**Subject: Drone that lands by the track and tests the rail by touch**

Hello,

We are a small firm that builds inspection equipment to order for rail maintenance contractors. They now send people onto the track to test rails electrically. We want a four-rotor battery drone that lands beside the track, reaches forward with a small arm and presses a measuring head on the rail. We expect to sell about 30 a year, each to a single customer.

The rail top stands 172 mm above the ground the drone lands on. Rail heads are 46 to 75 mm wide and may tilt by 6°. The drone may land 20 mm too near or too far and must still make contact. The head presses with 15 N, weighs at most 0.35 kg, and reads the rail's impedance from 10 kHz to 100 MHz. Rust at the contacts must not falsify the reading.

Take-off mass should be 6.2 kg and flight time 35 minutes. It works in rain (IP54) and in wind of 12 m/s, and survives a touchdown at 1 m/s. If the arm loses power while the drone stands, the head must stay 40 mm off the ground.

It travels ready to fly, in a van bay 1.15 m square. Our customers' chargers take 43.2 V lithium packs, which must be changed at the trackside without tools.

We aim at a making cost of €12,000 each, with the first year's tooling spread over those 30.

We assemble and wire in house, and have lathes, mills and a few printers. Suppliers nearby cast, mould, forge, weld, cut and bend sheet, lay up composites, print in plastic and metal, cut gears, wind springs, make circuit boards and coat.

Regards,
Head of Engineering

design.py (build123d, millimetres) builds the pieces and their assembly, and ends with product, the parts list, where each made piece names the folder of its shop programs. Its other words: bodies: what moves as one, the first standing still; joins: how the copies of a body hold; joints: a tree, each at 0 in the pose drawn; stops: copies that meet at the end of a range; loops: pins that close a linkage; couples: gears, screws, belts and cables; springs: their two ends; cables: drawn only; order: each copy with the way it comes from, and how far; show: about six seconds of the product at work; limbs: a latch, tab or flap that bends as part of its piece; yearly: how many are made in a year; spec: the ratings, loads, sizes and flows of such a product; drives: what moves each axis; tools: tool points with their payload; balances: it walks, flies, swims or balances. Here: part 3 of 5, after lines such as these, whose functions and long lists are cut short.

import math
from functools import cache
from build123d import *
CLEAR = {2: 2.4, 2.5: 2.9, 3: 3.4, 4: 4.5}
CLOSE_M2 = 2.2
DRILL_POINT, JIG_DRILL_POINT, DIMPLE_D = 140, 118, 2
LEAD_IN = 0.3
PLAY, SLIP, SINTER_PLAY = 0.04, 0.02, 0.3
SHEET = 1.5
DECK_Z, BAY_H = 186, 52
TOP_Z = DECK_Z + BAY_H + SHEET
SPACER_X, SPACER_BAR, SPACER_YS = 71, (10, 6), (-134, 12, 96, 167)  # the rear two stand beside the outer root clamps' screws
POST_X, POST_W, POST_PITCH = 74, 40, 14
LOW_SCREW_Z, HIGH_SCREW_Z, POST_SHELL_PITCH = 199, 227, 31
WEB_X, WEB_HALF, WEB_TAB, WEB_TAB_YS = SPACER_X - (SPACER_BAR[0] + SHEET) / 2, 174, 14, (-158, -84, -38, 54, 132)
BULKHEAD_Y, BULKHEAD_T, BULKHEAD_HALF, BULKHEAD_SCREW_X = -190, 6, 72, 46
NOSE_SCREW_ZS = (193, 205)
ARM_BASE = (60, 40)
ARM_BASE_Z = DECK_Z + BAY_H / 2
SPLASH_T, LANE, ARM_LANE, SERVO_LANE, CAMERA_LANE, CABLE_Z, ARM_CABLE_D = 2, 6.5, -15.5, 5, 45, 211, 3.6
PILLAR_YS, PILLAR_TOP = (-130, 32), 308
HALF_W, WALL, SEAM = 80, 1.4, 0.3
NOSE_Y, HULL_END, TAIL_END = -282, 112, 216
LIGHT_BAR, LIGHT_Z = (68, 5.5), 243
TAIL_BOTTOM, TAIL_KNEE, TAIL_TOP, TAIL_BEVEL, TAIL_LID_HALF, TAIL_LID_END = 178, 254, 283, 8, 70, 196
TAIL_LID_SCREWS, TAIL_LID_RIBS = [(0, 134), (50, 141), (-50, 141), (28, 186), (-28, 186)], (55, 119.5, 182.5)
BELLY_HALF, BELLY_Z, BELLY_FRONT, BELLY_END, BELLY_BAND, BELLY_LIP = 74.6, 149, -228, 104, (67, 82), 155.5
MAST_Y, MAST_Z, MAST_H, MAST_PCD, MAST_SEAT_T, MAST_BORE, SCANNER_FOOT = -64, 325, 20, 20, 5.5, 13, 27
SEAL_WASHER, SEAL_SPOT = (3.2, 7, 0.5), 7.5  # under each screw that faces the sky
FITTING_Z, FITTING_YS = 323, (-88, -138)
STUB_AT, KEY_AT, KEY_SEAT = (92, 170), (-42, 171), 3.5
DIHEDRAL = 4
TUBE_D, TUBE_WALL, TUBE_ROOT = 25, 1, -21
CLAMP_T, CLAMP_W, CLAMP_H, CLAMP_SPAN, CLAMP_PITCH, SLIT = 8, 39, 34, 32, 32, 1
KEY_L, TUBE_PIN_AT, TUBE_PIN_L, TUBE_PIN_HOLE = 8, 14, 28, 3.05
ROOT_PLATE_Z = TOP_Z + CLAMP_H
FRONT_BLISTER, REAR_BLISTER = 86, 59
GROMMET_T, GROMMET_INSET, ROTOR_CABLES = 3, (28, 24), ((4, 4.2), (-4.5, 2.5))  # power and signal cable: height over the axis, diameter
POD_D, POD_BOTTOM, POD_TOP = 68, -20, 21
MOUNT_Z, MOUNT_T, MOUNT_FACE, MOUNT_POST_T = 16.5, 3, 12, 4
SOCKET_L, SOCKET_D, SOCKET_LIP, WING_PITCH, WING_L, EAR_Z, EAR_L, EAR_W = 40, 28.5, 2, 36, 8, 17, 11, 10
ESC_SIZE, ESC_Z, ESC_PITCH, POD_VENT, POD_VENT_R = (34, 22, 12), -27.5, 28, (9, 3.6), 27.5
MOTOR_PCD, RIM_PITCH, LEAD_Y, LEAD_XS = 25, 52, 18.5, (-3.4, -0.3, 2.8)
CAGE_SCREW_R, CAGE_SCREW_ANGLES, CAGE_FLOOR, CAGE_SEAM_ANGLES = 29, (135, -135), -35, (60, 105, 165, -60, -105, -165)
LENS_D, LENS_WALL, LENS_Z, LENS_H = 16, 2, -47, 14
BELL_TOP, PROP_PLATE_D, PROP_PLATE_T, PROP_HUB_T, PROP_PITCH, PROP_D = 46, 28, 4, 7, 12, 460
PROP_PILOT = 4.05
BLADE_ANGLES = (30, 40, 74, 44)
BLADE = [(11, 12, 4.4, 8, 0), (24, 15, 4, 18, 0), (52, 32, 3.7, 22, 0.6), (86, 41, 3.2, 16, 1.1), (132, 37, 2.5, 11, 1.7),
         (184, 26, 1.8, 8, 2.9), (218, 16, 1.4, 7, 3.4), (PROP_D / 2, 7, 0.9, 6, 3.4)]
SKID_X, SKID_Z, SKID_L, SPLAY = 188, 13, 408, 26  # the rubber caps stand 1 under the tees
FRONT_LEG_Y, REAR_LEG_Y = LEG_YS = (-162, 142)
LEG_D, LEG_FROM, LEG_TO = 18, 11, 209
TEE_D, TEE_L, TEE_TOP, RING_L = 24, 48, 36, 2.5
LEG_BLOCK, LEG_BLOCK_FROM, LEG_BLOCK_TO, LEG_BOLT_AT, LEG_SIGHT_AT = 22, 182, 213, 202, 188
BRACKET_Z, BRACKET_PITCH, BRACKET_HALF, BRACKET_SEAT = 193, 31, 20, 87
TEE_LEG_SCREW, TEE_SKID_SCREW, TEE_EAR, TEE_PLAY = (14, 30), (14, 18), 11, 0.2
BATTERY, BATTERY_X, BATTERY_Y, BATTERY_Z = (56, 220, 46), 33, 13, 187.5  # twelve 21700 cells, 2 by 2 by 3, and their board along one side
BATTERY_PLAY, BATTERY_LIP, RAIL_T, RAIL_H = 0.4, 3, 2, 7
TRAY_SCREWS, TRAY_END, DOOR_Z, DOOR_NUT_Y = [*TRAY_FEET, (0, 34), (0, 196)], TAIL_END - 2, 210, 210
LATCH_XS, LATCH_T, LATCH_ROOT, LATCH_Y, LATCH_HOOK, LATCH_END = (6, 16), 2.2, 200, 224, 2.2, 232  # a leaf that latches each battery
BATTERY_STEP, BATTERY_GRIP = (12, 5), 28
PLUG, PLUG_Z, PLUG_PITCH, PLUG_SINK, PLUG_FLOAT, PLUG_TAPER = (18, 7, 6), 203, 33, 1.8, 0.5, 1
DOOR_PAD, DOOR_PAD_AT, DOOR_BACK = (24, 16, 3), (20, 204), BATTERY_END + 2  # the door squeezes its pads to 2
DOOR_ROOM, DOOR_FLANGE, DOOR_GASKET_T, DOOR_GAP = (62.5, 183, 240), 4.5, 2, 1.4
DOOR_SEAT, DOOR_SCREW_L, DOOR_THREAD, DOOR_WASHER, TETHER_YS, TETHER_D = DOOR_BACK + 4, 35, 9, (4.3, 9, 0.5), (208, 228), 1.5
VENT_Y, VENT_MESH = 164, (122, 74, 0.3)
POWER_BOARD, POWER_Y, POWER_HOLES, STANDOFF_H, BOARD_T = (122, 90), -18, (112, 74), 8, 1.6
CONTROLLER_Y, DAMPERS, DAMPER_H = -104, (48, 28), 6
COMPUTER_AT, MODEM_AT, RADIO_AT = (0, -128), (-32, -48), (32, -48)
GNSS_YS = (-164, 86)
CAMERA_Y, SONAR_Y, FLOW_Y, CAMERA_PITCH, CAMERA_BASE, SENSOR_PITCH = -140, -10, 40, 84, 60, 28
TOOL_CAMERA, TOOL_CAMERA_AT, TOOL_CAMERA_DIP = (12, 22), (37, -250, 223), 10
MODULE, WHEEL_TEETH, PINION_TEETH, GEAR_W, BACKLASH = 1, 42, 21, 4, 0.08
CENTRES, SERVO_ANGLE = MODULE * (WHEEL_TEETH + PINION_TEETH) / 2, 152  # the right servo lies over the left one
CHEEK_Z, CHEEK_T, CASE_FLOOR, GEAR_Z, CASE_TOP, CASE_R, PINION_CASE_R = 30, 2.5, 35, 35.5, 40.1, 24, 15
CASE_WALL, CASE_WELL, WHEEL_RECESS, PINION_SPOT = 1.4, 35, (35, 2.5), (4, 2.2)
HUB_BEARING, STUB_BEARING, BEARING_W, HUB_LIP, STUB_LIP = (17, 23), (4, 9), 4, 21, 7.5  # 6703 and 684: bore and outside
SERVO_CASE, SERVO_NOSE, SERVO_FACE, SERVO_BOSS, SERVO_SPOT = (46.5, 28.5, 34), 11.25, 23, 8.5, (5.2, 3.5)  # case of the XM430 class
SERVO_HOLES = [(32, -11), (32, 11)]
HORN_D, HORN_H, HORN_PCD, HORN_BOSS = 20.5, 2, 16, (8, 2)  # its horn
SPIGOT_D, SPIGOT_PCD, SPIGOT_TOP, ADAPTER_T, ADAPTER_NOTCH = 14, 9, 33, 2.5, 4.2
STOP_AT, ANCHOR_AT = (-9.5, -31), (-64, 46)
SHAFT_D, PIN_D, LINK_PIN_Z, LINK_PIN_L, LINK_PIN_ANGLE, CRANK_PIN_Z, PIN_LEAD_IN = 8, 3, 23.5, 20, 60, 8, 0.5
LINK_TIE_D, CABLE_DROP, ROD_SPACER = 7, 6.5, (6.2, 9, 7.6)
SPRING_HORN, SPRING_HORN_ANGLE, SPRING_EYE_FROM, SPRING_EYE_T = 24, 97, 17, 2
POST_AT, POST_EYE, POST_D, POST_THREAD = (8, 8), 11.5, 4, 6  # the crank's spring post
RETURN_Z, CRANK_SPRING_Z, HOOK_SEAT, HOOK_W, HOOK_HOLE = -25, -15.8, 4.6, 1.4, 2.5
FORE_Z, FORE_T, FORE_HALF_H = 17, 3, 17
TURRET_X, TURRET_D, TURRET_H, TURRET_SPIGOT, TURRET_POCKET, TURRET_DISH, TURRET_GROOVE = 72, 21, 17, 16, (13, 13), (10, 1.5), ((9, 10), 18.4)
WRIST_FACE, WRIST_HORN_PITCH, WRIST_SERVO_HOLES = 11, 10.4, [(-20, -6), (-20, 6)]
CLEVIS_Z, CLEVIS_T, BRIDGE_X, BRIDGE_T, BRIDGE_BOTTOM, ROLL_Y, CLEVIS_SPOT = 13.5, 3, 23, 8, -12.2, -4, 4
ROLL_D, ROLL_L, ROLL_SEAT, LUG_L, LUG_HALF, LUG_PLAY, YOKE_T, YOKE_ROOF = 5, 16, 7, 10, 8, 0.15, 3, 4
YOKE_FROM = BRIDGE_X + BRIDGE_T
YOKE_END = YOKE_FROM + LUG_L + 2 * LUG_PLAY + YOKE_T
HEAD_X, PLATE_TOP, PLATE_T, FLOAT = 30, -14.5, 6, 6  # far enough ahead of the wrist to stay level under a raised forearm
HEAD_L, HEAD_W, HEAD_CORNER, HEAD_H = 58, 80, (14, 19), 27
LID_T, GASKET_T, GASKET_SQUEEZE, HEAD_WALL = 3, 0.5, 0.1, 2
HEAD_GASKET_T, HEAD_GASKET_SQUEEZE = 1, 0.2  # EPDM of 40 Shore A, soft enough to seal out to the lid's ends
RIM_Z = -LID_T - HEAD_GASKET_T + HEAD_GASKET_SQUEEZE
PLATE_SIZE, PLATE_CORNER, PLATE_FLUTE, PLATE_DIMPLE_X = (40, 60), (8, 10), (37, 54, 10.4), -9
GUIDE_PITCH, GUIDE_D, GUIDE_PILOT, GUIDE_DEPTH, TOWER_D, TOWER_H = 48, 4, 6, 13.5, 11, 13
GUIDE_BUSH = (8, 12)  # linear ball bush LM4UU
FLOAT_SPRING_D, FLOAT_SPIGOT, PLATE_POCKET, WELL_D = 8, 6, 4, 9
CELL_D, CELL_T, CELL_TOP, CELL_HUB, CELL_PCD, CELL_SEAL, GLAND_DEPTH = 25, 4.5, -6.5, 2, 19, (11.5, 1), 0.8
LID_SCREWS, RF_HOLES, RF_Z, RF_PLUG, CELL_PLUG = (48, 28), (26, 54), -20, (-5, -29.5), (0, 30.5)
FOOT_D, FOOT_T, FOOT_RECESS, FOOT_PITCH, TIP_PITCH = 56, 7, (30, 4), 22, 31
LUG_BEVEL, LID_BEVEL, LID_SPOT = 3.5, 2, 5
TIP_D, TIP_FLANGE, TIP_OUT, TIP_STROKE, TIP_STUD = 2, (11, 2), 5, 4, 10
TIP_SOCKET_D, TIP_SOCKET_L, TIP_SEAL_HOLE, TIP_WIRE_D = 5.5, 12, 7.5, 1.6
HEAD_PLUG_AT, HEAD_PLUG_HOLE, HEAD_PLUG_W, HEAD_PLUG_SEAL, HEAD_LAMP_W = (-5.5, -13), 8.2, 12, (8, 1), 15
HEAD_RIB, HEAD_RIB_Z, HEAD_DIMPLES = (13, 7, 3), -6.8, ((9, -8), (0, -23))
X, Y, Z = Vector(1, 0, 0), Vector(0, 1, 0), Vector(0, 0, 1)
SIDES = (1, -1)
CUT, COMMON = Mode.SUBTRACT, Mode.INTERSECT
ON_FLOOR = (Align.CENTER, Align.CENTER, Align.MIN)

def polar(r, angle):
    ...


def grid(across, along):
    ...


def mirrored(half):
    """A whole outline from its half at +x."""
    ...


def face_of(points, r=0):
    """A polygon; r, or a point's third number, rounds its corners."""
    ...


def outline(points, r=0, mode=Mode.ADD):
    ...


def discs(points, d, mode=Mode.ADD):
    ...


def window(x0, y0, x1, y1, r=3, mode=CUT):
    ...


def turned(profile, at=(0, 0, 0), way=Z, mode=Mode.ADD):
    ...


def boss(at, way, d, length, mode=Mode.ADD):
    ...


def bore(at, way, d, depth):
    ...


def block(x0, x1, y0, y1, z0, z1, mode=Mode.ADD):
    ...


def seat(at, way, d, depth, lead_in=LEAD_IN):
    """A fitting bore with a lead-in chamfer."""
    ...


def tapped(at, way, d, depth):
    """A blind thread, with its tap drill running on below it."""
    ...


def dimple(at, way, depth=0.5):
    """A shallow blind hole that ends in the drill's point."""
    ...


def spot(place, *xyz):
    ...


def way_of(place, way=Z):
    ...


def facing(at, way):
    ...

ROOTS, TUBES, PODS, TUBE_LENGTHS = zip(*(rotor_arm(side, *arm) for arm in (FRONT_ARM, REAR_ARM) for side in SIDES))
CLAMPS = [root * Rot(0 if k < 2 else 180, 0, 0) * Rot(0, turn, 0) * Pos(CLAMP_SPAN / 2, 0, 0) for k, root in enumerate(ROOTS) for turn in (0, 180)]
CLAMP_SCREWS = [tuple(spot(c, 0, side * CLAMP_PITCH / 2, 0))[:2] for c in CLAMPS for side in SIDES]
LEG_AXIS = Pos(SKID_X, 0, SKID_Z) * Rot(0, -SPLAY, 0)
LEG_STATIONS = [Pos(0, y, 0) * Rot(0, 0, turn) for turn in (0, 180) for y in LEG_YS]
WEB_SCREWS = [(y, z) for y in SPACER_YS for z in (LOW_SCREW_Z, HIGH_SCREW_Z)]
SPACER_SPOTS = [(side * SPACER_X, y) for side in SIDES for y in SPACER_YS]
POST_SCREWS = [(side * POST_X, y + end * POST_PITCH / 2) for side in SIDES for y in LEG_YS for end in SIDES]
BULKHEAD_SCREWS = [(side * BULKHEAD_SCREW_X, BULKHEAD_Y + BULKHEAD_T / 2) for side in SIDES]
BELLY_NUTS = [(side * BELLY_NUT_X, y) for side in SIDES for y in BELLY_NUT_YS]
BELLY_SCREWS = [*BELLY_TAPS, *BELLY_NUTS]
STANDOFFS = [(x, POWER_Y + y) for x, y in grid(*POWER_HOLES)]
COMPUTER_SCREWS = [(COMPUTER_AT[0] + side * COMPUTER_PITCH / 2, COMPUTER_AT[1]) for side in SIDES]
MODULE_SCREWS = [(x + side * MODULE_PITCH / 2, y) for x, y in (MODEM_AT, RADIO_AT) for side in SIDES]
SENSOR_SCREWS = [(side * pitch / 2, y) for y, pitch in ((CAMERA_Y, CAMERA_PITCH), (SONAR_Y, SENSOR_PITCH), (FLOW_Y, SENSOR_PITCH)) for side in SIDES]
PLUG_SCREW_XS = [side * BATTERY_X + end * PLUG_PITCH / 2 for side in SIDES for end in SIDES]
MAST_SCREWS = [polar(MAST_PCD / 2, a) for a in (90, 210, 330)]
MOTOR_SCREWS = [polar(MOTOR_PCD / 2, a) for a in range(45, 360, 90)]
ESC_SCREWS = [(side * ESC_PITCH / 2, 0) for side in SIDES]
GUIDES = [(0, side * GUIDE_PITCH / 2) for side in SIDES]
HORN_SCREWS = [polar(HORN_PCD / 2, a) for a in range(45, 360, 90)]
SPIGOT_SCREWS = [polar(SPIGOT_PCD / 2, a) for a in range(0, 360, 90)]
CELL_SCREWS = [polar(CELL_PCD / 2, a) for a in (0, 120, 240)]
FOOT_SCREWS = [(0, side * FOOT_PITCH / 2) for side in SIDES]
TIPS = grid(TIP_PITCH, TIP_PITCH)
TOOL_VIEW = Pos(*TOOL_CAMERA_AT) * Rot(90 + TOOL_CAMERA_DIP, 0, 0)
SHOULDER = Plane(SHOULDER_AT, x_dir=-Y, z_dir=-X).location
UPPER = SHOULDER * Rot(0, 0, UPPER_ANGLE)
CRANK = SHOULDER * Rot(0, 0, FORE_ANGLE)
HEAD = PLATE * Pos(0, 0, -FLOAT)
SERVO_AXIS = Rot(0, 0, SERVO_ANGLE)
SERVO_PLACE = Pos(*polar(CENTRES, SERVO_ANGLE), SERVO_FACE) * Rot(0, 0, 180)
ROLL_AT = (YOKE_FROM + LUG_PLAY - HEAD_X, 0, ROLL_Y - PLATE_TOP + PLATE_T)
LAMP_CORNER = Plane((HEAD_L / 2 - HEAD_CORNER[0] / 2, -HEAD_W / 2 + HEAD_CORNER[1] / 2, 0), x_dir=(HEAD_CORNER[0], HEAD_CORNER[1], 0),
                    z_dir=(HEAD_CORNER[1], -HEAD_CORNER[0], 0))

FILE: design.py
def make_sensor_turret():
    r, spigot, groove, (low, high) = TURRET_D / 2, TURRET_SPIGOT / 2, TURRET_GROOVE[1] / 2, TURRET_GROOVE[0]
    with BuildPart() as turret:
        turned([(0, -3), (spigot - LEAD_IN, -3), (spigot, LEAD_IN - 3), (spigot, 0), (r - 0.7, 0), (r - 0.7, low), (groove, low), (groove, high), (r, high), (r, TURRET_H - 3), (r - 1.5, TURRET_H - 1.5),
                (7, TURRET_H - 1.5), (7, TURRET_H), (0, TURRET_H)])
        bore((0, 0, TURRET_POCKET[1]), -Z, TURRET_POCKET[0], TURRET_H)
        bore((0, 0, TURRET_H), -Z, *TURRET_DISH)
    return turret.part


def clevis_body():
    """The cheeks' profile with its trunnions, and the yoke that stands out in front."""
    outer, top = CLEVIS_Z + CLEVIS_T, 8.5
    with BuildPart() as body:
        with BuildSketch():
            outline([(-top, -top, 8.4), (BRIDGE_X - 4, -top, 3), (BRIDGE_X, BRIDGE_BOTTOM), (YOKE_FROM, BRIDGE_BOTTOM), (YOKE_FROM, top), (-top, top, 8.4)])
        extrude(amount=outer, both=True)
        with BuildSketch():
            outline([(YOKE_FROM, BRIDGE_BOTTOM), (YOKE_END, BRIDGE_BOTTOM), (YOKE_END, top - 3), (YOKE_END - 3, top), (YOKE_FROM, top)])
        extrude(amount=LUG_HALF, both=True)
        for side in SIDES:
            boss((0, 0, side * outer), Z * side, GUIDE_D - PLAY, FORE_Z + FORE_T - outer)
    return body.part


def make_wrist_clevis():
    outer = CLEVIS_Z + CLEVIS_T
    with BuildPart() as clevis:
        add(clevis_body())
        block(-10, BRIDGE_X, -15, 10, -CLEVIS_Z, CLEVIS_Z, CUT)
        for side in SIDES:
            bore((0, side * WRIST_HORN_PITCH / 2, outer), -Z, CLOSE_M2, CLEVIS_T)
            bore((0, side * WRIST_HORN_PITCH / 2, outer), -Z, CLEVIS_SPOT, 1.8)
        # The roll screw's shoulder lies in the yoke's wall and in the bridge, on both sides of the head's lug
        block(YOKE_FROM, YOKE_END - YOKE_T, BRIDGE_BOTTOM, YOKE_ROOF, -outer, outer, CUT)
        seat((YOKE_END, ROLL_Y, 0), -X, ROLL_D, ROLL_L)
        bore((YOKE_END, ROLL_Y, 0), -X, 4, YOKE_END - BRIDGE_X)
    return clevis.part


# ---------------------------------------------------------------- head


def octagon(length, width, corner, inset=0.0):
    cx, cy = corner
    slant = math.hypot(cx, cy)
    x, y = length / 2 - inset, width / 2 - inset
    return mirrored([(x - cx + inset * (1 - (slant - cx) / cy), -y), (x, -y + cy - inset * (1 - (slant - cy) / cx)),
                     (x, y - cy + inset * (1 - (slant - cy) / cx)), (x - cx + inset * (1 - (slant - cx) / cy), y)])


def head_plan(inset=0.0):
    return octagon(HEAD_L, HEAD_W, HEAD_CORNER, inset)


def head_room():
    """The inside of the case, between the bosses of the lid's screws."""
    with BuildSketch(mode=Mode.PRIVATE) as room:
        outline(head_plan(HEAD_WALL), 3)
        for x, y in grid(*LID_SCREWS):
            with Locations((x + math.copysign(2, x), y)):
                SlotOverall(10, 6, mode=CUT)
        fillet([v for v in room.vertices() if abs(abs(v.X) - HEAD_L / 2 + HEAD_WALL) < 0.01 and abs(abs(v.Y) - LID_SCREWS[1] / 2) < 3.1], 2.1)
    return room.sketch


def make_head_plate():
    (x, _, z), (bush_d, bush_l) = ROLL_AT, GUIDE_BUSH
    with BuildPart() as plate:
        with BuildSketch():
            outline(octagon(*PLATE_SIZE, PLATE_CORNER), 1)
            discs(grid(*PLATE_FLUTE[:2]), PLATE_FLUTE[2], CUT)
        extrude(amount=PLATE_T)
        with BuildSketch(Plane.YZ.offset(x)):
            outline(mirrored([(LUG_HALF, PLATE_T), (LUG_HALF, z + 3), (LUG_HALF - LUG_BEVEL, z + 3 + LUG_BEVEL)]))
        extrude(amount=LUG_L)
        seat((x + LUG_L, 0, z), -X, ROLL_SEAT, LUG_L)
        # Towers for the ball bushes, which are bonded through a side hole while they stand on their shafts
        for side, at in zip(SIDES, GUIDES):
            boss((*at, 0), Z, TOWER_D, TOWER_H)
            seat((*at, 0), Z, bush_d + PLAY, bush_l)
            bore((*at, 0), Z, CLEAR[4], TOWER_H)
            bore((*at, PLATE_T / 2), Y * side, DIMPLE_D, TOWER_D)
            dimple((PLATE_DIMPLE_X, side * PLATE_SIZE[1] / 2, PLATE_T / 2), Y * -side)
        with BuildSketch():
            window(-16, -14, 16, 14, 4, Mode.ADD)
            Circle(FLOAT_SPIGOT / 2, mode=CUT)
        extrude(amount=PLATE_POCKET, mode=CUT)
    return plate.part


def make_head_lid():
    with BuildPart() as lid:
        with BuildSketch(Plane.XY.offset(-LID_T)):
            outline(head_plan())
        extrude(amount=LID_T)
        chamfer(lid.edges().group_by(Axis.Z)[-1], LID_BEVEL)
        # The guides end blind, so they need no seals
        for x, y in GUIDES:
            boss((x, y, -LID_T), -Z, 8, GUIDE_DEPTH - LID_T)
            seat((x, y, 0), -Z, GUIDE_D, GUIDE_PILOT)
            tapped((x, y, -GUIDE_PILOT), -Z, 3, 4.8)
        # The load cell hangs by its rim; the float's spring is all that touches its hub
        boss((0, 0, CELL_TOP), Z, CELL_D, -CELL_TOP - LID_T)
        bore((0, 0, 0), -Z, WELL_D, -CELL_TOP)
        bore((0, 0, CELL_TOP), Z, CELL_SEAL[0] + 2 * CELL_SEAL[1], GLAND_DEPTH)
        for x, y in CELL_SCREWS:
            tapped((x, y, CELL_TOP), Z, 2.5, 4.2)
        for x, y in grid(*LID_SCREWS):
            bore((x, y, 0), -Z, CLEAR[2.5], LID_T)
            bore((x, y, 0), -Z, LID_SPOT, 1.5)
    return lid.part


def make_head_gasket():
    with BuildPart() as gasket:
        with BuildSketch():
            outline(head_plan())
            add(head_room(), mode=CUT)
            discs(grid(*LID_SCREWS), CLEAR[2.5], CUT)
        extrude(amount=HEAD_GASKET_T)
    return gasket.part


def make_head_case():
    rim, floor = RIM_Z, -HEAD_H + HEAD_WALL
    with BuildPart() as case:
        with BuildSketch(Plane.XY.offset(-HEAD_H)):
            outline(head_plan())
        extrude(amount=HEAD_H + rim)
        with BuildSketch(Plane.XY.offset(rim)), Locations((HEAD_PLUG_AT[0], -HEAD_W / 2)):
            outline(mirrored([(HEAD_RIB[0] / 2, 0), (HEAD_RIB[1] / 2, -HEAD_RIB[2])]))
        extrude(amount=HEAD_RIB_Z - rim)
        with BuildSketch(Plane.XY.offset(floor)):
            add(head_room())
        extrude(amount=HEAD_H, mode=CUT)
        for x, y in grid(*RF_HOLES):
            boss((x, y, floor), Z, 6, RF_Z - floor)
            tapped((x, y, RF_Z), -Z, 2, 3.4)
        for x, y in grid(*LID_SCREWS):
            tapped((x, y, rim), -Z, 2.5, 7)
        for x, y in FOOT_SCREWS:
            boss((x, y, floor), Z, 6, RF_Z - 1 - floor)
            tapped((x, y, -HEAD_H), Z, 2.5, 3.7)
        for x, y in TIPS:
            bore((x, y, floor), -Z, TIP_SEAL_HOLE, HEAD_WALL)
        # M8 sensor socket on the right, and on the left the breather that balances it
        for side in SIDES:
            bore((HEAD_PLUG_AT[0], side * HEAD_W / 2, HEAD_PLUG_AT[1]), Y * -side, HEAD_PLUG_HOLE, HEAD_WALL + 0.1)
        (x, side_z), (y, front_z) = HEAD_DIMPLES
        dimple((x, -HEAD_W / 2, side_z), Y)
        dimple((HEAD_L / 2, y, front_z), -X)
        # Lamp window and slot in the right front corner
        with BuildSketch(LAMP_CORNER):
            with Locations((0, rim - 3.5)):
                SlotOverall(HEAD_LAMP_W + 0.2, 4.2)
        extrude(amount=-HEAD_WALL - 1, mode=CUT)
        with BuildSketch(LAMP_CORNER):
            with Locations((0, -18.5)):
                SlotOverall(11, 4, rotation=90)
        extrude(amount=-1, mode=CUT)
    return case.part


def make_head_lens():
    with BuildPart() as lens:
        with BuildSketch():
            SlotOverall(HEAD_LAMP_W, 4)
        extrude(amount=HEAD_WALL)
    return lens.part


def make_contact_foot():
    r = FOOT_D / 2
    with BuildPart() as foot:
        turned([(0, 0), (r - 1, 0), (r, 1), (r, FOOT_T), (0, FOOT_T)])
        bore((0, 0, 0), Z, *FOOT_RECESS)
        for x, y in TIPS:
            bore((x, y, 0), Z, TIP_SOCKET_D, FOOT_T)
        for x, y in FOOT_SCREWS:
            bore((x, y, 0), Z, CLEAR[2.5], FOOT_T)
    return foot.part


def coil(outer, wire, length):
    with BuildPart() as spring:
        boss((0, 0, 0), Z, outer, length)
        bore((0, 0, 0), Z, outer - 2 * wire, length)
    return spring.part


def hooked(eye):
    """Place and length of a coil between the spring bar and an eye; its hooks take the rest of the way."""
    anchor = spot(SHOULDER, *ANCHOR_AT, spot(SHOULDER.inverse(), *eye).Z)
    way = (eye - anchor).normalized()
    return facing(anchor + way * 3, way), (eye - anchor).length - 3 - 6


FLOAT_WIRE, FLOAT_FITTED = 0.8, PLATE_POCKET + FLOAT - CELL_TOP - CELL_HUB
# Without power the arm rests with its upper arm about 26 degrees down and its forearm 10 up; the head hangs 73 above the skids, and 53 if the springs are a tenth weak.
# Wherever it stands lower, each spring outweighs its link's load, so the head never sinks.
RETURN_SPRING_D, RETURN_WIRE, RETURN_COILS, RETURN_FREE, RETURN_TENSION = 9.2, 1.1, 41, 46.2, 5  # close-wound, with its initial tension in newtons
CRANK_SPRING_D, CRANK_WIRE, CRANK_COILS, CRANK_FREE = 8, 1, 41, 42
RETURN_PLACE, RETURN_FITTED = hooked(spot(UPPER, *polar(SPRING_HORN, SPRING_HORN_ANGLE), RETURN_Z))
CRANK_SPRING_PLACE, CRANK_FITTED = hooked(spot(CRANK, POST_AT[0], POST_AT[1] + POST_EYE, CRANK_SPRING_Z))


def make_float_spring():
    return coil(FLOAT_SPRING_D, FLOAT_WIRE, FLOAT_FITTED)


def make_return_spring():
    return coil(RETURN_SPRING_D, RETURN_WIRE, RETURN_FITTED)


def make_crank_spring():
    return coil(CRANK_SPRING_D, CRANK_WIRE, CRANK_FITTED)


def make_power_board():
    with BuildPart() as board:
        with BuildSketch():
            Rectangle(*POWER_BOARD)
            discs(grid(*POWER_HOLES), 3.2, CUT)
        extrude(amount=BOARD_T)
    return board.part


RF_OUTLINE = mirrored([(14, -33.5), (20.3, -25), (20.3, 25), (14, 33.5)])


def make_rf_board():
    with BuildPart() as board:
        with BuildSketch():
            outline(RF_OUTLINE)
            discs(grid(*RF_HOLES), CLOSE_M2, CUT)
        extrude(amount=BOARD_T)
    return board.part


# ---------------------------------------------------------------- bought parts


def hex_socket(top, across_flats, depth):
    add(Solid.extrude(Pos(0, 0, top) * face_of([polar(across_flats / math.sqrt(3), a) for a in range(0, 360, 60)]), Z * -depth), mode=CUT)


def shank(d, length):
    return [(0, -length), (0.38 * d, -length), (d / 2, 0.12 * d - length)]


@cache
def cap_screw(d, length):  # ISO 4762
    head = {2: 3.8, 2.5: 4.5, 3: 5.5, 4: 7}[d] / 2
    with BuildPart() as screw:
        turned([*shank(d, length), (d / 2, 0), (head, 0), (head, 0.9 * d), (0.9 * head, d), (0, d)])
        hex_socket(d, {2: 1.5, 2.5: 2, 3: 2.5, 4: 3}[d], 0.55 * d)
    return screw.part


@cache
def button_screw(d, length):  # ISO 7380
    head, high = {2.5: (2.35, 1.4), 3: (2.85, 1.65), 4: (3.8, 2.2)}[d]
    with BuildPart() as screw:
        turned([*shank(d, length), (d / 2, 0), (head, 0), (head, 0.15 * high), (0.91 * head, 0.4 * high), (0.45 * head, high), (0, high)])
        hex_socket(high, {2.5: 1.5, 3: 2, 4: 2.5}[d], 0.6 * high)
    return screw.part


def sunk_screw(length):  # ISO 10642 M3
    with BuildPart() as screw:
        turned([*shank(3, length), (1.5, -1.86), (3.36, 0), (0, 0)])
        hex_socket(0, 2, 1.3)
    return screw.part


def tapping_screw(length):
    with BuildPart() as screw:
        turned([(0, -length), (0.2, -length), (1.1, 1.76 - length), (1.1, 0), (2.1, 0), (2.1, 1.06), (1.4, 1.83), (0, 1.83)])
    return screw.part


def shoulder_screw(d, length):
    """After ISO 7379: its thread is one size smaller, and as long as the shoulder is thick."""
    r, thread, head, high = (d - PLAY) / 2, d - 1, d - 0.5, d - 1
    with BuildPart() as screw:
        turned([*shank(thread, length + d), (thread / 2, -length), (r, -length), (r, 0), (head, 0), (head, high - 0.3), (head - 0.3, high), (0, high)])
        hex_socket(high, d / 2, 0.6 * high)
    return screw.part


def thumb_screw():
    """Its thread is run through the door's insert, which then keeps it by the neck."""
    neck = DOOR_THREAD - DOOR_SCREW_L
    with BuildPart() as screw:
        turned([*shank(4, DOOR_SCREW_L), (2, neck), (1.45, neck + 0.5), (1.45, 0), (7.5, 0), (8, 0.5), (8, 5.5), (7.5, 6), (0, 6)])
    return screw.part


def nut(d, across_flats, high):
    with BuildPart() as part:
        with BuildSketch():
            RegularPolygon(across_flats / 2, 6, major_radius=False)
            Circle(d / 2, mode=CUT)
        extrude(amount=high)
    return part.part


def lock_nut(d):  # ISO 10511
    flats, steel, high = {3: (5.5, 2.4, 4), 4: (7, 2.9, 5)}[d]
    with BuildPart() as part:
        add(nut(d, flats, steel))
        turned([(d / 2, steel), (0.475 * flats, steel), (0.475 * flats, high - 0.4), (0.4 * flats, high), (d / 2, high)])
    return part.part


def o_ring(inside, cord):
    with BuildPart() as ring:
        Torus((inside + cord) / 2, cord / 2)
    return ring.part


def pad(length, width, thick):
    with BuildPart() as part:
        Box(length, width, thick, align=ON_FLOOR)
    return part.part


def tip_socket():
    with BuildPart() as socket:
        boss((0, 0, 0), Z, TIP_SOCKET_D, TIP_SOCKET_L)
        bore((0, 0, 0), Z, 4, TIP_STUD + 1.2)
    return socket.part


def probe_barrel():
    """The spring lies behind the plunger's collar."""
    d, flange = TIP_FLANGE
    with BuildPart() as barrel:
        turned([(0, -flange), (d / 2 - 1, -flange), (d / 2, 1 - flange), (d / 2, 0), (2, 0), (2, TIP_STUD - 0.5), (1.5, TIP_STUD), (0, TIP_STUD)])
        for side in SIDES:
            block(side * (d - 1) / 2, side * d, -d, d, -flange, 0, CUT)
        bore((0, 0, -flange), Z, TIP_D + PLAY, TIP_STUD / 2)
        bore((0, 0, TIP_STROKE - 1), Z, TIP_D + 0.6 + PLAY, TIP_STROKE + 1)
    return barrel.part


def probe_plunger():
    """Its 60 degree point ends 0.1 across, where a quarter of 15 N is 480 MPa and goes through rust."""
    r, point = TIP_D / 2, -TIP_FLANGE[1] - TIP_OUT
    cone = (r - 0.05) / math.tan(math.radians(30))
    with BuildPart() as plunger:
        turned([(0, point), (0.05, point), (r, point + cone), (r, TIP_STROKE - 1), (r + 0.3, TIP_STROKE - 1), (r + 0.3, TIP_STROKE), (0, TIP_STROKE)])
    return plunger.part


def cable_tie():
    """One loop round the link tie, and one through it round the cable."""
    with BuildPart() as tie:
        loops = (((0, 0, -1.25), Z, LINK_TIE_D), ((-1.25, -CABLE_DROP, 0), X, ARM_CABLE_D))
        for at, way, d in loops:
            boss(at, way, d + 2, 2.5)
        for at, way, d in loops:
            bore(Vector(at) - way * 5, way, d, 12.5)
    return tie.part


def plain_bush(d, length):
    """Its wall is 1 mm, and it is made oversize for an H7 seat."""
    return sleeve(d + 0.04, d + 2.03, length)


def sleeve(inside, outside, length, start=0.0):
    with BuildPart() as part:
        turned([(inside / 2, start), (outside / 2, start), (outside / 2, start + length), (inside / 2, start + length)])
    return part.part


def clinch_nut():
    with BuildPart() as part:
        turned([(1.5, -0.9), (2.1, -0.9), (2.1, 0), (3.15, 0), (3.15, 1.5), (1.5, 1.5)])
    return part.part


def dowel(d, length):  # ISO 2338 and ISO 8734
    with BuildPart() as pin:
        turned([(0, 0), (0.4 * d, 0), (d / 2, 0.1 * d), (d / 2, length - 0.1 * d), (0.4 * d, length), (0, length)])
    return pin.part


def rotor_tube(k):
    """Notched at the root for the key pin, and drilled across at the pod."""
    key = ALONG_TUBES[k].inverse() * ROOT_KEYS[k]
    at, way, length = spot(key, 0, 0, KEY_L - 2.5) - Z * TUBE_ROOT, way_of(key), TUBE_LENGTHS[k]
    with BuildPart() as tube:
        add(sleeve(TUBE_D - 2 * TUBE_WALL, TUBE_D, length))
        with BuildSketch(Plane(at, x_dir=Y, z_dir=way)):
            SlotCenterPoint((0, 5 * math.copysign(1, -way.X)), (0, 0), TUBE_PIN_HOLE)
        extrude(amount=4, both=True, mode=CUT)
        bore((0, -TUBE_D, length + SOCKET_LIP - TUBE_PIN_AT), Y, TUBE_PIN_HOLE, 2 * TUBE_D)
    return tube.part


def leg_tube():
    with BuildPart() as tube:
        add(sleeve(LEG_D - 2 * TUBE_WALL, LEG_D, LEG_TO - LEG_FROM, LEG_FROM))
        bore((-LEG_D, 0, LEG_BOLT_AT), X, 3.1, 2 * LEG_D)
    return tube.part

def skid_cap():
    length, r, grip = SKID_L / 2 + FRONT_LEG_Y - TEE_L / 2, SKID_Z, (LEG_D - 0.5) / 2
    with BuildPart() as cap:
        turned([(grip, -length), (r - 2.5, -length), (r - 2, 1 - length), (r, -8), (r, 3), (r - 3, 6), (6, 6), (6, 4.5), (4, 4.5), (4, 2), (0, 2), (0, 0), (grip, 0)])
    return cap.part


def motor_stator():
    base = MOUNT_Z + MOUNT_T
    with BuildPart() as stator:
        turned([(2.55, base), (22, base), (22, base + 4.5), (16, base + 6.5), (16, 36), (7, 36), (7, 37), (2.55, 37)])
        with BuildSketch(Plane.XY.offset(26)):
            with PolarLocations(20.5, 24):
                Rectangle(11, 3.2)
            with PolarLocations(26.2, 24):
                Rectangle(1.4, 5.6)
        extrude(amount=9)
        for x, y in MOTOR_SCREWS:
            bore((x, y, base), Z, 3, 6.5)
    return stator.part


def motor_bell():
    with BuildPart() as bell:
        turned([(0, 21), (2.5, 21), (2.5, 37.05), (5, 37.05), (5, 37.5), (27.5, 36), (27.5, 25), (29.5, 25), (29.5, 23), (31, 23), (31, 35), (33, 35), (33, 37), (31.5, 38.3),
                (15, BELL_TOP - 0.5), (13, BELL_TOP - 0.5), (13, BELL_TOP), (2, BELL_TOP), (2, BELL_TOP + 12), (0, BELL_TOP + 12)])
        for side in SIDES:
            bore((side * PROP_PITCH / 2, 0, BELL_TOP), -Z, 3, 6)
    return bell.part


def propeller(hand):
    """Two blades; hand 1 turns anticlockwise seen from above."""
    sections = []
    for r, chord, thick, angle, rise in BLADE:
        on = Plane((r, 0, PROP_HUB_T / 2 + rise), x_dir=(0, *polar(1, hand * angle)), z_dir=X).from_local_coords
        nose, tail_edge = on((hand * chord / 2, 0)), on((-hand * chord / 2, 0))
        sections.append(Wire([Edge.make_three_point_arc(nose, on((0, 0.7 * thick)), tail_edge), Edge.make_three_point_arc(tail_edge, on((0, -0.3 * thick)), nose)]))
    with BuildPart() as prop:
        with BuildSketch():
            Circle(12.5)
            RectangleRounded(31, 15, 3)
            RectangleRounded(9, 29, 3)
        extrude(amount=PROP_HUB_T)
        with PolarLocations(0, 2):
            add(Solid.make_loft(sections))
        bore((0, 0, 0), Z, PROP_PILOT, PROP_HUB_T)
        for side in SIDES:
            bore((side * PROP_PITCH / 2, 0, 0), Z, 3.1, PROP_HUB_T)
    return prop.part


def case_of(length, width, high, pitch=0, fins=0):
    """A small housed module, with two M3 threads in its floor and fins on its back."""
    with BuildPart() as case:
        with BuildSketch():
            RectangleRounded(length, width, 2.5)
        extrude(amount=high)
        if fins:
            with BuildSketch(Plane.XY.offset(high)):
                with GridLocations((length - 8) / fins, 0, fins, 1):
                    Rectangle((length - 8) / fins / 2, width - 8)
            extrude(amount=-2.5, mode=CUT)
        for side in SIDES if pitch else ():
            bore((side * pitch / 2, 0, 0), Z, 3, 6)
    return case.part


def sensor(length, width, high, pitch, eyes, d):
    with BuildPart() as unit:
        add(case_of(length, width, high, pitch))
        for x in eyes:
            boss((x, 0, 0), -Z, d, WALL)
    return unit.part


def plug_taper(grow, y0, y1, more):
    """The plug's section grown all round, and at y1 by so much more."""
    section = lambda y, g: Plane.XZ.offset(-y) * face_of(mirrored([(PLUG[0] / 2 + g, side * (PLUG[1] / 2 + g)) for side in SIDES])).outer_wire()
    return Solid.make_loft([section(y0, grow), section(y1, grow + more)])


def battery():
    """Its end stands out of the tail, with a lip above and below for the fingers, and a step in each upper corner for the latch."""
    width, length, high = BATTERY
    with BuildPart() as pack:
        with BuildSketch(Plane.XZ):
            window(-width / 2, 0, width / 2, high, 3, Mode.ADD)
        extrude(amount=-length)
        chamfer(pack.edges().group_by(Axis.Y)[0], 1)
        block(-BATTERY_GRIP / 2, BATTERY_GRIP / 2, length - BATTERY_LIP, length, -BATTERY_LIP, high + BATTERY_LIP)
        for side in SIDES:
            block(side * (width / 2 - BATTERY_STEP[0]), side * width, LATCH_Y - SINTER_PLAY - BATTERY_Y, length, high - BATTERY_STEP[1], high, CUT)
        with Locations((0, 0, PLUG_Z - BATTERY_Z)):
            add(plug_taper(0, 0, 2 * PLUG_TAPER - PLUG[2], 0))
            add(plug_taper(0, 2 * PLUG_TAPER - PLUG[2], -PLUG[2], -PLUG_TAPER))
    return pack.part


def battery_socket():
    with BuildPart() as socket:
        block(-12, 12, -14, -0.3, -6, 6)
        block(-20, 20, -7.3, -4.3, -7, 7)
        for side in SIDES:
            bore((side * PLUG_PITCH / 2, -4.3, 0), -Y, 2.5, 3)
        add(plug_taper(PLUG_FLOAT, -PLUG[2], 0, 0), mode=CUT)
        add(plug_taper(PLUG_FLOAT, -0.3 - PLUG_TAPER, -0.3, PLUG_TAPER), mode=CUT)
    return socket.part


def tool_camera():
    d, length = TOOL_CAMERA
    with BuildPart() as camera:
        turned([(0, 0), (d / 2, 0), (d / 2, length), (d / 2 - 1.5, length), (d / 2 - 2.5, length - 1), (0, length - 1)])
    return camera.part


def gnss_antenna():
    with BuildPart() as antenna:
        turned([(0, 0), (18, 0), (18, 6), (15, 10), (0, 10)])
    return antenna.part


def scanner():
    stem = MAST_BORE / 2 - 0.2
    with BuildPart() as head:
        turned([(0, -16), (stem, -16), (stem, 0), (SCANNER_FOOT / 2, 0), (SCANNER_FOOT / 2, 4), (16.5, 5), (16.5, 8.5), (15, 9.5), (0, 9.5)])
        for side in SIDES:
            boss((side * 7.5, 0, 9.5), Z, 9, 2.5)
        for x, y in MAST_SCREWS:
            bore((x, y, 0), Z, 2.5, 4.5)
    return head.part


def stub_antenna():
    with BuildPart() as antenna:
        turned([(0, -9), (3, -9), (3, 0), (6.5, 0), (6.5, 4), (4.5, 13), (4.5, 17), (7, 18), (7, 29), (5.5, 31), (2.5, 31), (2.5, 29.5), (0, 29.5)])
    return antenna.part


def arming_switch():
    with BuildPart() as switch:
        turned([(0, -16), (3.4, -16), (3.4, -8), (4, -8), (4, 0), (6, 0), (6, 3), (4.5, 4), (4.5, 20), (0, 20)])
        with BuildSketch(Plane.XY.offset(19)):
            RectangleRounded(20, 12, 2.5)
        extrude(amount=13)
    return switch.part


def bus_servo():
    """Z is the output; the mounting face lies at z = 0."""
    length, width, deep = SERVO_CASE
    with BuildPart() as case:
        with BuildSketch():
            window(-SERVO_NOSE, -width / 2, length - SERVO_NOSE, width / 2, 3, Mode.ADD)
        extrude(amount=-deep)
        bore((0, 0, 0), -Z, 13.1, 5)
        bore((0, 0, 0), -Z, HORN_D + 0.4, 1.7)
        for u, v in SERVO_HOLES:
            bore((u, v, 0), -Z, 2.5, 5)
    return case.part


def bus_servo_horn():
    d, high = HORN_BOSS
    with BuildPart() as horn:
        turned([(0, -4.95), (6.5, -4.95), (6.5, -1.5), (HORN_D / 2, -1.5), (HORN_D / 2, HORN_H), (d / 2, HORN_H), (d / 2, HORN_H + high), (0, HORN_H + high)])
        for x, y in HORN_SCREWS:
            bore((x, y, HORN_H), -Z, 2, 3.5)
    return horn.part


def spring_post():
    with BuildPart() as post:
        turned([*shank(POST_D, POST_THREAD), (POST_D / 2, POST_EYE + 2.5), (0, POST_EYE + 2.5)])
        bore((-POST_D, 0, POST_EYE), X, 2, 2 * POST_D)
    return post.part


def wrist_servo():
    with BuildPart() as case:
        with BuildSketch():
            window(-24.5, -10, 9.5, 10, 2, Mode.ADD)
        extrude(amount=-23)
        bore((0, 0, 0), -Z, 13.6, 4)
        for x, y in WRIST_SERVO_HOLES:
            bore((x, y, 0), -Z, 2, 4.5)
    return case.part


def wrist_servo_horn():
    top = CLEVIS_Z - WRIST_FACE
    with BuildPart() as horn:
        turned([(0, -3.95), (6.75, -3.95), (6.75, 0.2), (7.2, 0.2), (7.2, top), (0, top)])
        for side in SIDES:
            bore((0, side * WRIST_HORN_PITCH / 2, top), -Z, 2, 5)
    return horn.part


def load_cell():
    """Its rim's face lies at z = 0; a groove parts it from the hub, which stands on a welded diaphragm."""
    hub, spigot = FLOAT_SPRING_D / 2, FLOAT_SPIGOT / 2
    with BuildPart() as cell:
        turned([(0, -CELL_T), (CELL_D / 2, -CELL_T), (CELL_D / 2, 0), (hub + 1.2, 0), (hub + 1.2, -2), (hub, -2), (hub, CELL_HUB), (spigot, CELL_HUB),
                (spigot, CELL_HUB + 1.5), (0, CELL_HUB + 1.5)])
        for x, y in CELL_SCREWS:
            bore((x, y, 0), -Z, CLEAR[2.5], CELL_T)
    return cell.part


def panel_part(section, high):
    """A body on an M8 stud, with a groove for its O-ring."""
    inside, cord = HEAD_PLUG_SEAL
    with BuildPart() as part:
        extrude(section, amount=high)
        bore((0, 0, 0), Z, inside + 2.6 * cord, GLAND_DEPTH)
        boss((0, 0, GLAND_DEPTH), -Z, inside, 6.2 + GLAND_DEPTH)
    return part.part


def head_socket():
    return panel_part(face_of(mirrored([(HEAD_PLUG_W / 2, -HEAD_PLUG_W / 2), (HEAD_PLUG_W / 2, HEAD_PLUG_W / 2)]), 2), 9)


def breather():
    return panel_part(face_of([polar(HEAD_PLUG_W / math.sqrt(3), a) for a in range(0, 360, 60)]), 6)


def puck(d, high):
    with BuildPart() as part:
        boss((0, 0, 0), Z, d, high)
    return part.part


def pod_lamp():
    with BuildPart() as lamp:
        turned([(0, -9), (4, -9), (5.9, -7), (5.9, 0), (8, 0), (8, 1.6), (0, 1.6)])
    return lamp.part


# ---------------------------------------------------------------- places

FLIP = Rot(180, 0, 0)
UNDER_DECK = DECK_Z - SHEET
GASKET_GAP = GASKET_T - GASKET_SQUEEZE
SCANNER_Z = MAST_Z + MAST_H + 2 * GASKET_GAP
ARM_SIDES = [SHOULDER, SHOULDER * FLIP]  # right, left
GEAR_CASES = [side * SERVO_AXIS for side in ARM_SIDES]
SERVOS = [side * SERVO_PLACE for side in ARM_SIDES]
GEAR_SHAFTS = [UPPER * Rot(0, 0, LINK_PIN_ANGLE), CRANK * FLIP * Rot(0, 0, -90)]
SKID_LEGS = [Pos(side * SKID_X, y, SKID_Z) * Rot(0, -side * SPLAY, 0) for side in SIDES for y in LEG_YS]
HUBS = [pod * Rot(0, 0, angle - math.degrees(math.atan2(way_of(pod, X).Y, way_of(pod, X).X))) for pod, angle in zip(PODS, BLADE_ANGLES)]
SOCKETS = [pod * Pos(MOUNT_FACE, 0, 0) * Rot(0 if k < 2 else 180, 0, 0) * Rot(0, 90, 0) * Rot(0, 0, 180) * Rot(0, -DIHEDRAL, 0) for k, pod in enumerate(PODS)]
ALONG_TUBES = [tube * Rot(0, 90, 0) for tube in TUBES]
HEAD_PORTS = [HEAD * Plane((HEAD_PLUG_AT[0], -side * HEAD_W / 2, HEAD_PLUG_AT[1]), x_dir=X, z_dir=Y * -side).location for side in SIDES]  # right, left
SOLE_Z = -HEAD_H - FOOT_T
ROOT_KEYS = [clamp * Pos(0, 0, 0.2 - CLAMP_H / 2) for clamp in CLAMPS[1::2]]


def meshed(case, shaft):
    """The pinion's turn that puts a gap of its teeth against the wheel."""
    tooth = way_of(case.inverse() * shaft, X)
    return Rot(0, 0, 180 + 180 / PINION_TEETH - math.degrees(math.atan2(tooth.Y, tooth.X)) * WHEEL_TEETH / PINION_TEETH)


PINIONS = [case * Pos(CENTRES, 0, 0) * meshed(case, shaft) for case, shaft in zip(GEAR_CASES, GEAR_SHAFTS)]


def on_top(points, z, frame=Location()):
    return [frame * Pos(x, y, z) for x, y in points]


def from_below(points, z, frame=Location()):
    return [frame * Pos(x, y, z) * FLIP for x, y in points]


def both_ends(frame, x, y, z):
    """A place on each side of the arm, looking outward."""
    return [frame * Pos(x, y, z), frame * Pos(x, y, -z) * FLIP]


def on_walls(spots, x=HALF_W):
    return [facing((side * x, y, z), X * side) for side in SIDES for y, z in spots]


def each(frames, *places):
    return [frame * place for frame in frames for place in places]


HERE = [Location()]
PLACES = {
    # Frame
    "Lower deck": [Pos(0, 0, UNDER_DECK)],
    "Upper deck": [Pos(0, 0, TOP_Z - SHEET)],
    "Side web": [Plane.YZ.location * Pos(0, DECK_Z, side * WEB_X - SHEET / 2) for side in SIDES],
    "Leg post": [Pos(side * POST_X, y, DECK_Z) for side in SIDES for y in LEG_YS],
    "Spacer": on_top(SPACER_SPOTS, DECK_Z),
    "Web screw": [facing((side * (WEB_X - SHEET / 2), y, z), X * -side) for side in SIDES for y, z in WEB_SCREWS],
    "Bulkhead": [Pos(0, BULKHEAD_Y, DECK_Z)],
    "Lower deck screw": from_below([*POST_SCREWS, *SPACER_SPOTS, *BULKHEAD_SCREWS], UNDER_DECK),
    "Belly nut": on_top(BELLY_NUTS, DECK_Z),
    "Upper deck screw": on_top([*POST_SCREWS, *SPACER_SPOTS, *BULKHEAD_SCREWS], TOP_Z),
    "Pillar": on_top([(0, y) for y in PILLAR_YS], TOP_Z),
    "Pillar screw": from_below([(0, y) for y in PILLAR_YS], TOP_Z - SHEET),
    "Root clamp": CLAMPS,
    "Key pin": ROOT_KEYS,
    "Root plate": [Pos(0, 0, ROOT_PLATE_Z)],
    "Clamp screw": on_top(CLAMP_SCREWS, ROOT_PLATE_Z + SHEET),
    "Clamp nut": from_below(CLAMP_SCREWS, TOP_Z - SHEET),
    "Lid nut": from_below(TAIL_LID_SCREWS, ROOT_PLATE_Z),
    # Shells
    **dict.fromkeys(["Upper shell", "Hatch", "Nose", "Left shell", "Right shell", "Left root panel", "Right root panel", "Belly tray", "Tail cowl", "Tail lid",
                     "Battery door", "Battery tray", "Hatch seal", "Brow seal", "Tail seal", "Lid seal"], HERE),
    "Hatch fitting": [Pos(0, 0, FITTING_Z)],
    "Fitting screw": [Pos(0, PILLAR_YS[0], FITTING_Z + 2.5 + SEAL_WASHER[2])],
    "Hatch screw": [Pos(0, PILLAR_YS[1], PILLAR_TOP + 6 + SEAL_WASHER[2])],
    "Sealing washer": [Pos(0, PILLAR_YS[0], FITTING_Z), Pos(0, PILLAR_YS[0], FITTING_Z + 2.5), Pos(0, PILLAR_YS[1], PILLAR_TOP + 6), *on_top(TAIL_LID_SCREWS, TAIL_TOP)],
    "Scanner mast": [Pos(0, MAST_Y, MAST_Z + GASKET_GAP)],
    "Mast gasket": [Pos(0, MAST_Y, z - GASKET_SQUEEZE / 2) for z in (MAST_Z, SCANNER_Z - GASKET_GAP)],
    "Laser scanner": [Pos(0, MAST_Y, SCANNER_Z)],
    "Mast screw": from_below(MAST_SCREWS, MAST_Z - MAST_SEAT_T, Pos(0, MAST_Y, 0)),
    "Light bar": [Plane.XZ.location * Pos(0, LIGHT_Z, -NOSE_Y - 2.5)],
    "Light strip": [Plane.XZ.location * Pos(0, LIGHT_Z, -NOSE_Y - 4) * FLIP],
    "Side screw": on_walls([*((y, LOW_SCREW_Z) for y in SPACER_YS[:3]), (SPACER_YS[2], HIGH_SCREW_Z)]),
    "Roof screw": on_walls([(SPACER_YS[1], HIGH_SCREW_Z)]),
    "Brow screw": on_walls([(FRONT_LEG_Y - POST_SHELL_PITCH / 2, HIGH_SCREW_Z)]),
    "Tail screw": on_walls([(REAR_LEG_Y + end * POST_SHELL_PITCH / 2, HIGH_SCREW_Z) for end in SIDES]),
    "Nose screw": on_walls([(BULKHEAD_Y + BULKHEAD_T / 2, z) for z in NOSE_SCREW_ZS], BULKHEAD_HALF + 4),
    "Belly screw": from_below(BELLY_SCREWS, UNDER_DECK - 2.5),
    "Tail lid screw": on_top(TAIL_LID_SCREWS, TAIL_TOP + SEAL_WASHER[2]),
    # Supply and avionics
    "Battery": [Pos(side * BATTERY_X, BATTERY_Y, BATTERY_Z) for side in SIDES],
    "Battery socket": [Pos(side * BATTERY_X, BATTERY_Y, PLUG_Z) for side in SIDES],
    "Plug screw": [facing((x, BATTERY_Y - SINTER_PLAY - PLUG_SINK, PLUG_Z), Y) for x in PLUG_SCREW_XS],
    "Door pad": [Plane.XZ.location * Pos(side * DOOR_PAD_AT[0], DOOR_PAD_AT[1], -DOOR_BACK) for side in SIDES],
    "Door gasket": [Plane.XZ.location * Pos(0, 0, -TAIL_END - DOOR_GAP)],
    "Vent mesh": [Pos(0, VENT_Y, TAIL_BOTTOM + WALL)],
    "Splash wall": [Plane.XZ.location * Pos(0, DECK_Z, -BULKHEAD_Y - BULKHEAD_T - SPLASH_T)],
    "Tray insert": from_below(TRAY_SCREWS, DECK_Z),
    "Tray screw": from_below(TRAY_SCREWS, UNDER_DECK),
    "Door nut": [Plane((0, DOOR_NUT_Y, DOOR_Z), x_dir=X, z_dir=-Y).location],
    **dict.fromkeys(["Door insert", "Door washer"], [facing((0, DOOR_SEAT, DOOR_Z), Y)]),
    "Door screw": [facing((0, DOOR_SEAT + DOOR_WASHER[2], DOOR_Z), Y)],
    "Power board": [Pos(0, POWER_Y, TOP_Z - SHEET + STANDOFF_H)],
    "Standoff": on_top(STANDOFFS, TOP_Z - SHEET),
    "Power board screw": on_top(STANDOFFS, TOP_Z - SHEET + STANDOFF_H + BOARD_T),
    "Flight controller": [Pos(0, CONTROLLER_Y, TOP_Z + DAMPER_H)],
    "Damper": on_top(grid(*DAMPERS), TOP_Z, Pos(0, CONTROLLER_Y, 0)),
    "Computer": on_top([COMPUTER_AT], DECK_Z),
    "Modem": on_top([MODEM_AT], DECK_Z),
    "Radio": on_top([RADIO_AT], DECK_Z),
    "Module screw": from_below([*COMPUTER_SCREWS, *MODULE_SCREWS], UNDER_DECK),
    "Satellite antenna": [Pos(0, GNSS_YS[0], TOP_Z), Pos(0, GNSS_YS[1], ROOT_PLATE_Z + SHEET)],
    "Stereo camera": [Pos(0, CAMERA_Y, BELLY_Z + WALL)],
    "Tool camera": [TOOL_VIEW],
    "Sonar": [Pos(0, SONAR_Y, BELLY_Z + WALL)],
    "Flow sensor": [Pos(0, FLOW_Y, BELLY_Z + WALL)],
    "Sensor screw": from_below(SENSOR_SCREWS, BELLY_Z),
    "Stub antenna": on_walls([STUB_AT], BELLY_HALF + 1),
    "Antenna nut": [facing((side * (BELLY_HALF - 3), *STUB_AT), X * -side) for side in SIDES],
    "Arming switch": [Plane((-BELLY_HALF, *KEY_AT), x_dir=Y, z_dir=-X).location],
    "Switch nut": [facing((KEY_SEAT - BELLY_HALF, *KEY_AT), X)],
    # Rotor arms
    "Front tube": each(ALONG_TUBES[:2], Pos(0, 0, TUBE_ROOT)),
    "Rear tube": each(ALONG_TUBES[2:], Pos(0, 0, TUBE_ROOT)),
    "Root collar": [*each(ALONG_TUBES[:2], Pos(0, 0, FRONT_BLISTER)), *each(ALONG_TUBES[2:], Pos(0, 0, REAR_BLISTER))],
    "Tube grommet": [tube * Pos(0, 0, TUBE_ROOT + at) for tube, length in zip(ALONG_TUBES, TUBE_LENGTHS) for at in (GROMMET_INSET[0], length - GROMMET_INSET[1])],
    "Pod socket": SOCKETS,
    "Tube pin": each(SOCKETS, facing((0, -TUBE_PIN_L / 2, TUBE_PIN_AT), Y)),
    "Pinch screw": each(SOCKETS, *(facing((side * EAR_Z, EAR_W / 2, SOCKET_L - EAR_L / 2), Y) for side in SIDES)),
    "Socket screw": each(PODS, *(facing((MOUNT_FACE - MOUNT_POST_T, side * WING_PITCH / 2, 0), -X) for side in SIDES)),
    **dict.fromkeys(["Motor mount", "Pod shell", "Lamp cage", "Motor stator"], PODS),
    "Rim screw": each(PODS, *on_top([(0, side * RIM_PITCH / 2) for side in SIDES], POD_TOP)),
    "Motor screw": each(PODS, *from_below(MOTOR_SCREWS, MOUNT_Z)),
    "Speed controller": each(PODS, Pos(0, 0, ESC_Z)),
    "Controller screw": each(PODS, *from_below(ESC_SCREWS, CAGE_FLOOR)),
    "Pod lens": each(PODS, Pos(0, 0, LENS_Z)),
    "Pod lamp": each(PODS, Pos(0, 0, LENS_Z + LENS_H)),
    "Cage screw": each(PODS, *from_below([polar(CAGE_SCREW_R, a) for a in CAGE_SCREW_ANGLES], POD_BOTTOM - 2)),
    "Motor bell": HUBS,
    "Propeller plate": each(HUBS, Pos(0, 0, BELL_TOP + PROP_PLATE_T) * FLIP, Pos(0, 0, BELL_TOP + PROP_PLATE_T + PROP_HUB_T)),
    "Clockwise propeller": each(HUBS[::3], Pos(0, 0, BELL_TOP + PROP_PLATE_T)),
    "Anticlockwise propeller": each(HUBS[1:3], Pos(0, 0, BELL_TOP + PROP_PLATE_T)),
    "Hub screw": each(HUBS, *on_top([(side * PROP_PITCH / 2, 0) for side in SIDES], BELL_TOP + 2 * PROP_PLATE_T + PROP_HUB_T)),
    # Landing gear
    "Leg bracket": LEG_STATIONS,
    "Bracket screw": each(LEG_STATIONS, *(facing((BRACKET_SEAT, side * BRACKET_PITCH / 2, BRACKET_Z), X) for side in SIDES)),
    "Leg": each(LEG_STATIONS, LEG_AXIS),
    "Leg bolt": each(LEG_STATIONS, LEG_AXIS * facing((LEG_BLOCK / 2, 0, LEG_BOLT_AT), X)),
    "Tee": SKID_LEGS,
    "Leg ring": each(SKID_LEGS, Pos(0, 0, TEE_TOP)),
    "Tee screw": each(SKID_LEGS, facing((TEE_EAR / 2, *TEE_LEG_SCREW), X), facing((TEE_EAR / 2, *TEE_SKID_SCREW[::-1]), X)),
    "Tee nut": each(SKID_LEGS, facing((-TEE_EAR / 2, *TEE_LEG_SCREW), -X), facing((-TEE_EAR / 2, *TEE_SKID_SCREW[::-1]), -X)),
    "Skid": [facing((side * SKID_X, -SKID_L / 2, SKID_Z), Y) for side in SIDES],
    "Skid cap": [facing((side * SKID_X, end * SKID_L / 2, SKID_Z), Y * end) for side in SIDES for end in SIDES],
    # Shoulder
    "Right cheek": [SHOULDER],
    "Left cheek": [SHOULDER],
    "Base screw": [facing((x, BULKHEAD_Y + BULKHEAD_T, ARM_BASE_Z + z), Y) for x, z in grid(*ARM_BASE)],
    "Base dowel": [facing((-side * ARM_BASE[0] / 2, BULKHEAD_Y - 5.5, ARM_BASE_Z), Y) for side in SIDES],
    "Shoulder bearing outer": each(ARM_SIDES, Pos(0, 0, CHEEK_Z + CHEEK_T - 5)),
    "Shoulder bearing inner": each(ARM_SIDES, Pos(0, 0, CHEEK_Z + CHEEK_T - 5)),
    "Servo": SERVOS,
    "Servo screw": each(SERVOS, *on_top(SERVO_HOLES, CHEEK_Z + CHEEK_T - SERVO_SPOT[1] - SERVO_FACE)),
    "Servo horn": each(PINIONS, Pos(0, 0, SERVO_FACE)),
    **dict.fromkeys(["Horn adapter", "Pinion"], PINIONS),
    "Horn screw": each(PINIONS, *on_top(HORN_SCREWS, SERVO_FACE + HORN_H + ADAPTER_T)),
    "Pinion screw": each(PINIONS, *on_top(SPIGOT_SCREWS, GEAR_Z + GEAR_W - PINION_SPOT[1])),
    **dict.fromkeys(["Hub bearing outer", "Hub bearing inner"], each(GEAR_CASES, Pos(CENTRES, 0, CASE_FLOOR - BEARING_W))),
    **dict.fromkeys(["Stub bearing outer", "Stub bearing inner"], each(GEAR_CASES, Pos(CENTRES, 0, CASE_TOP))),
    "Gear shaft": GEAR_SHAFTS,
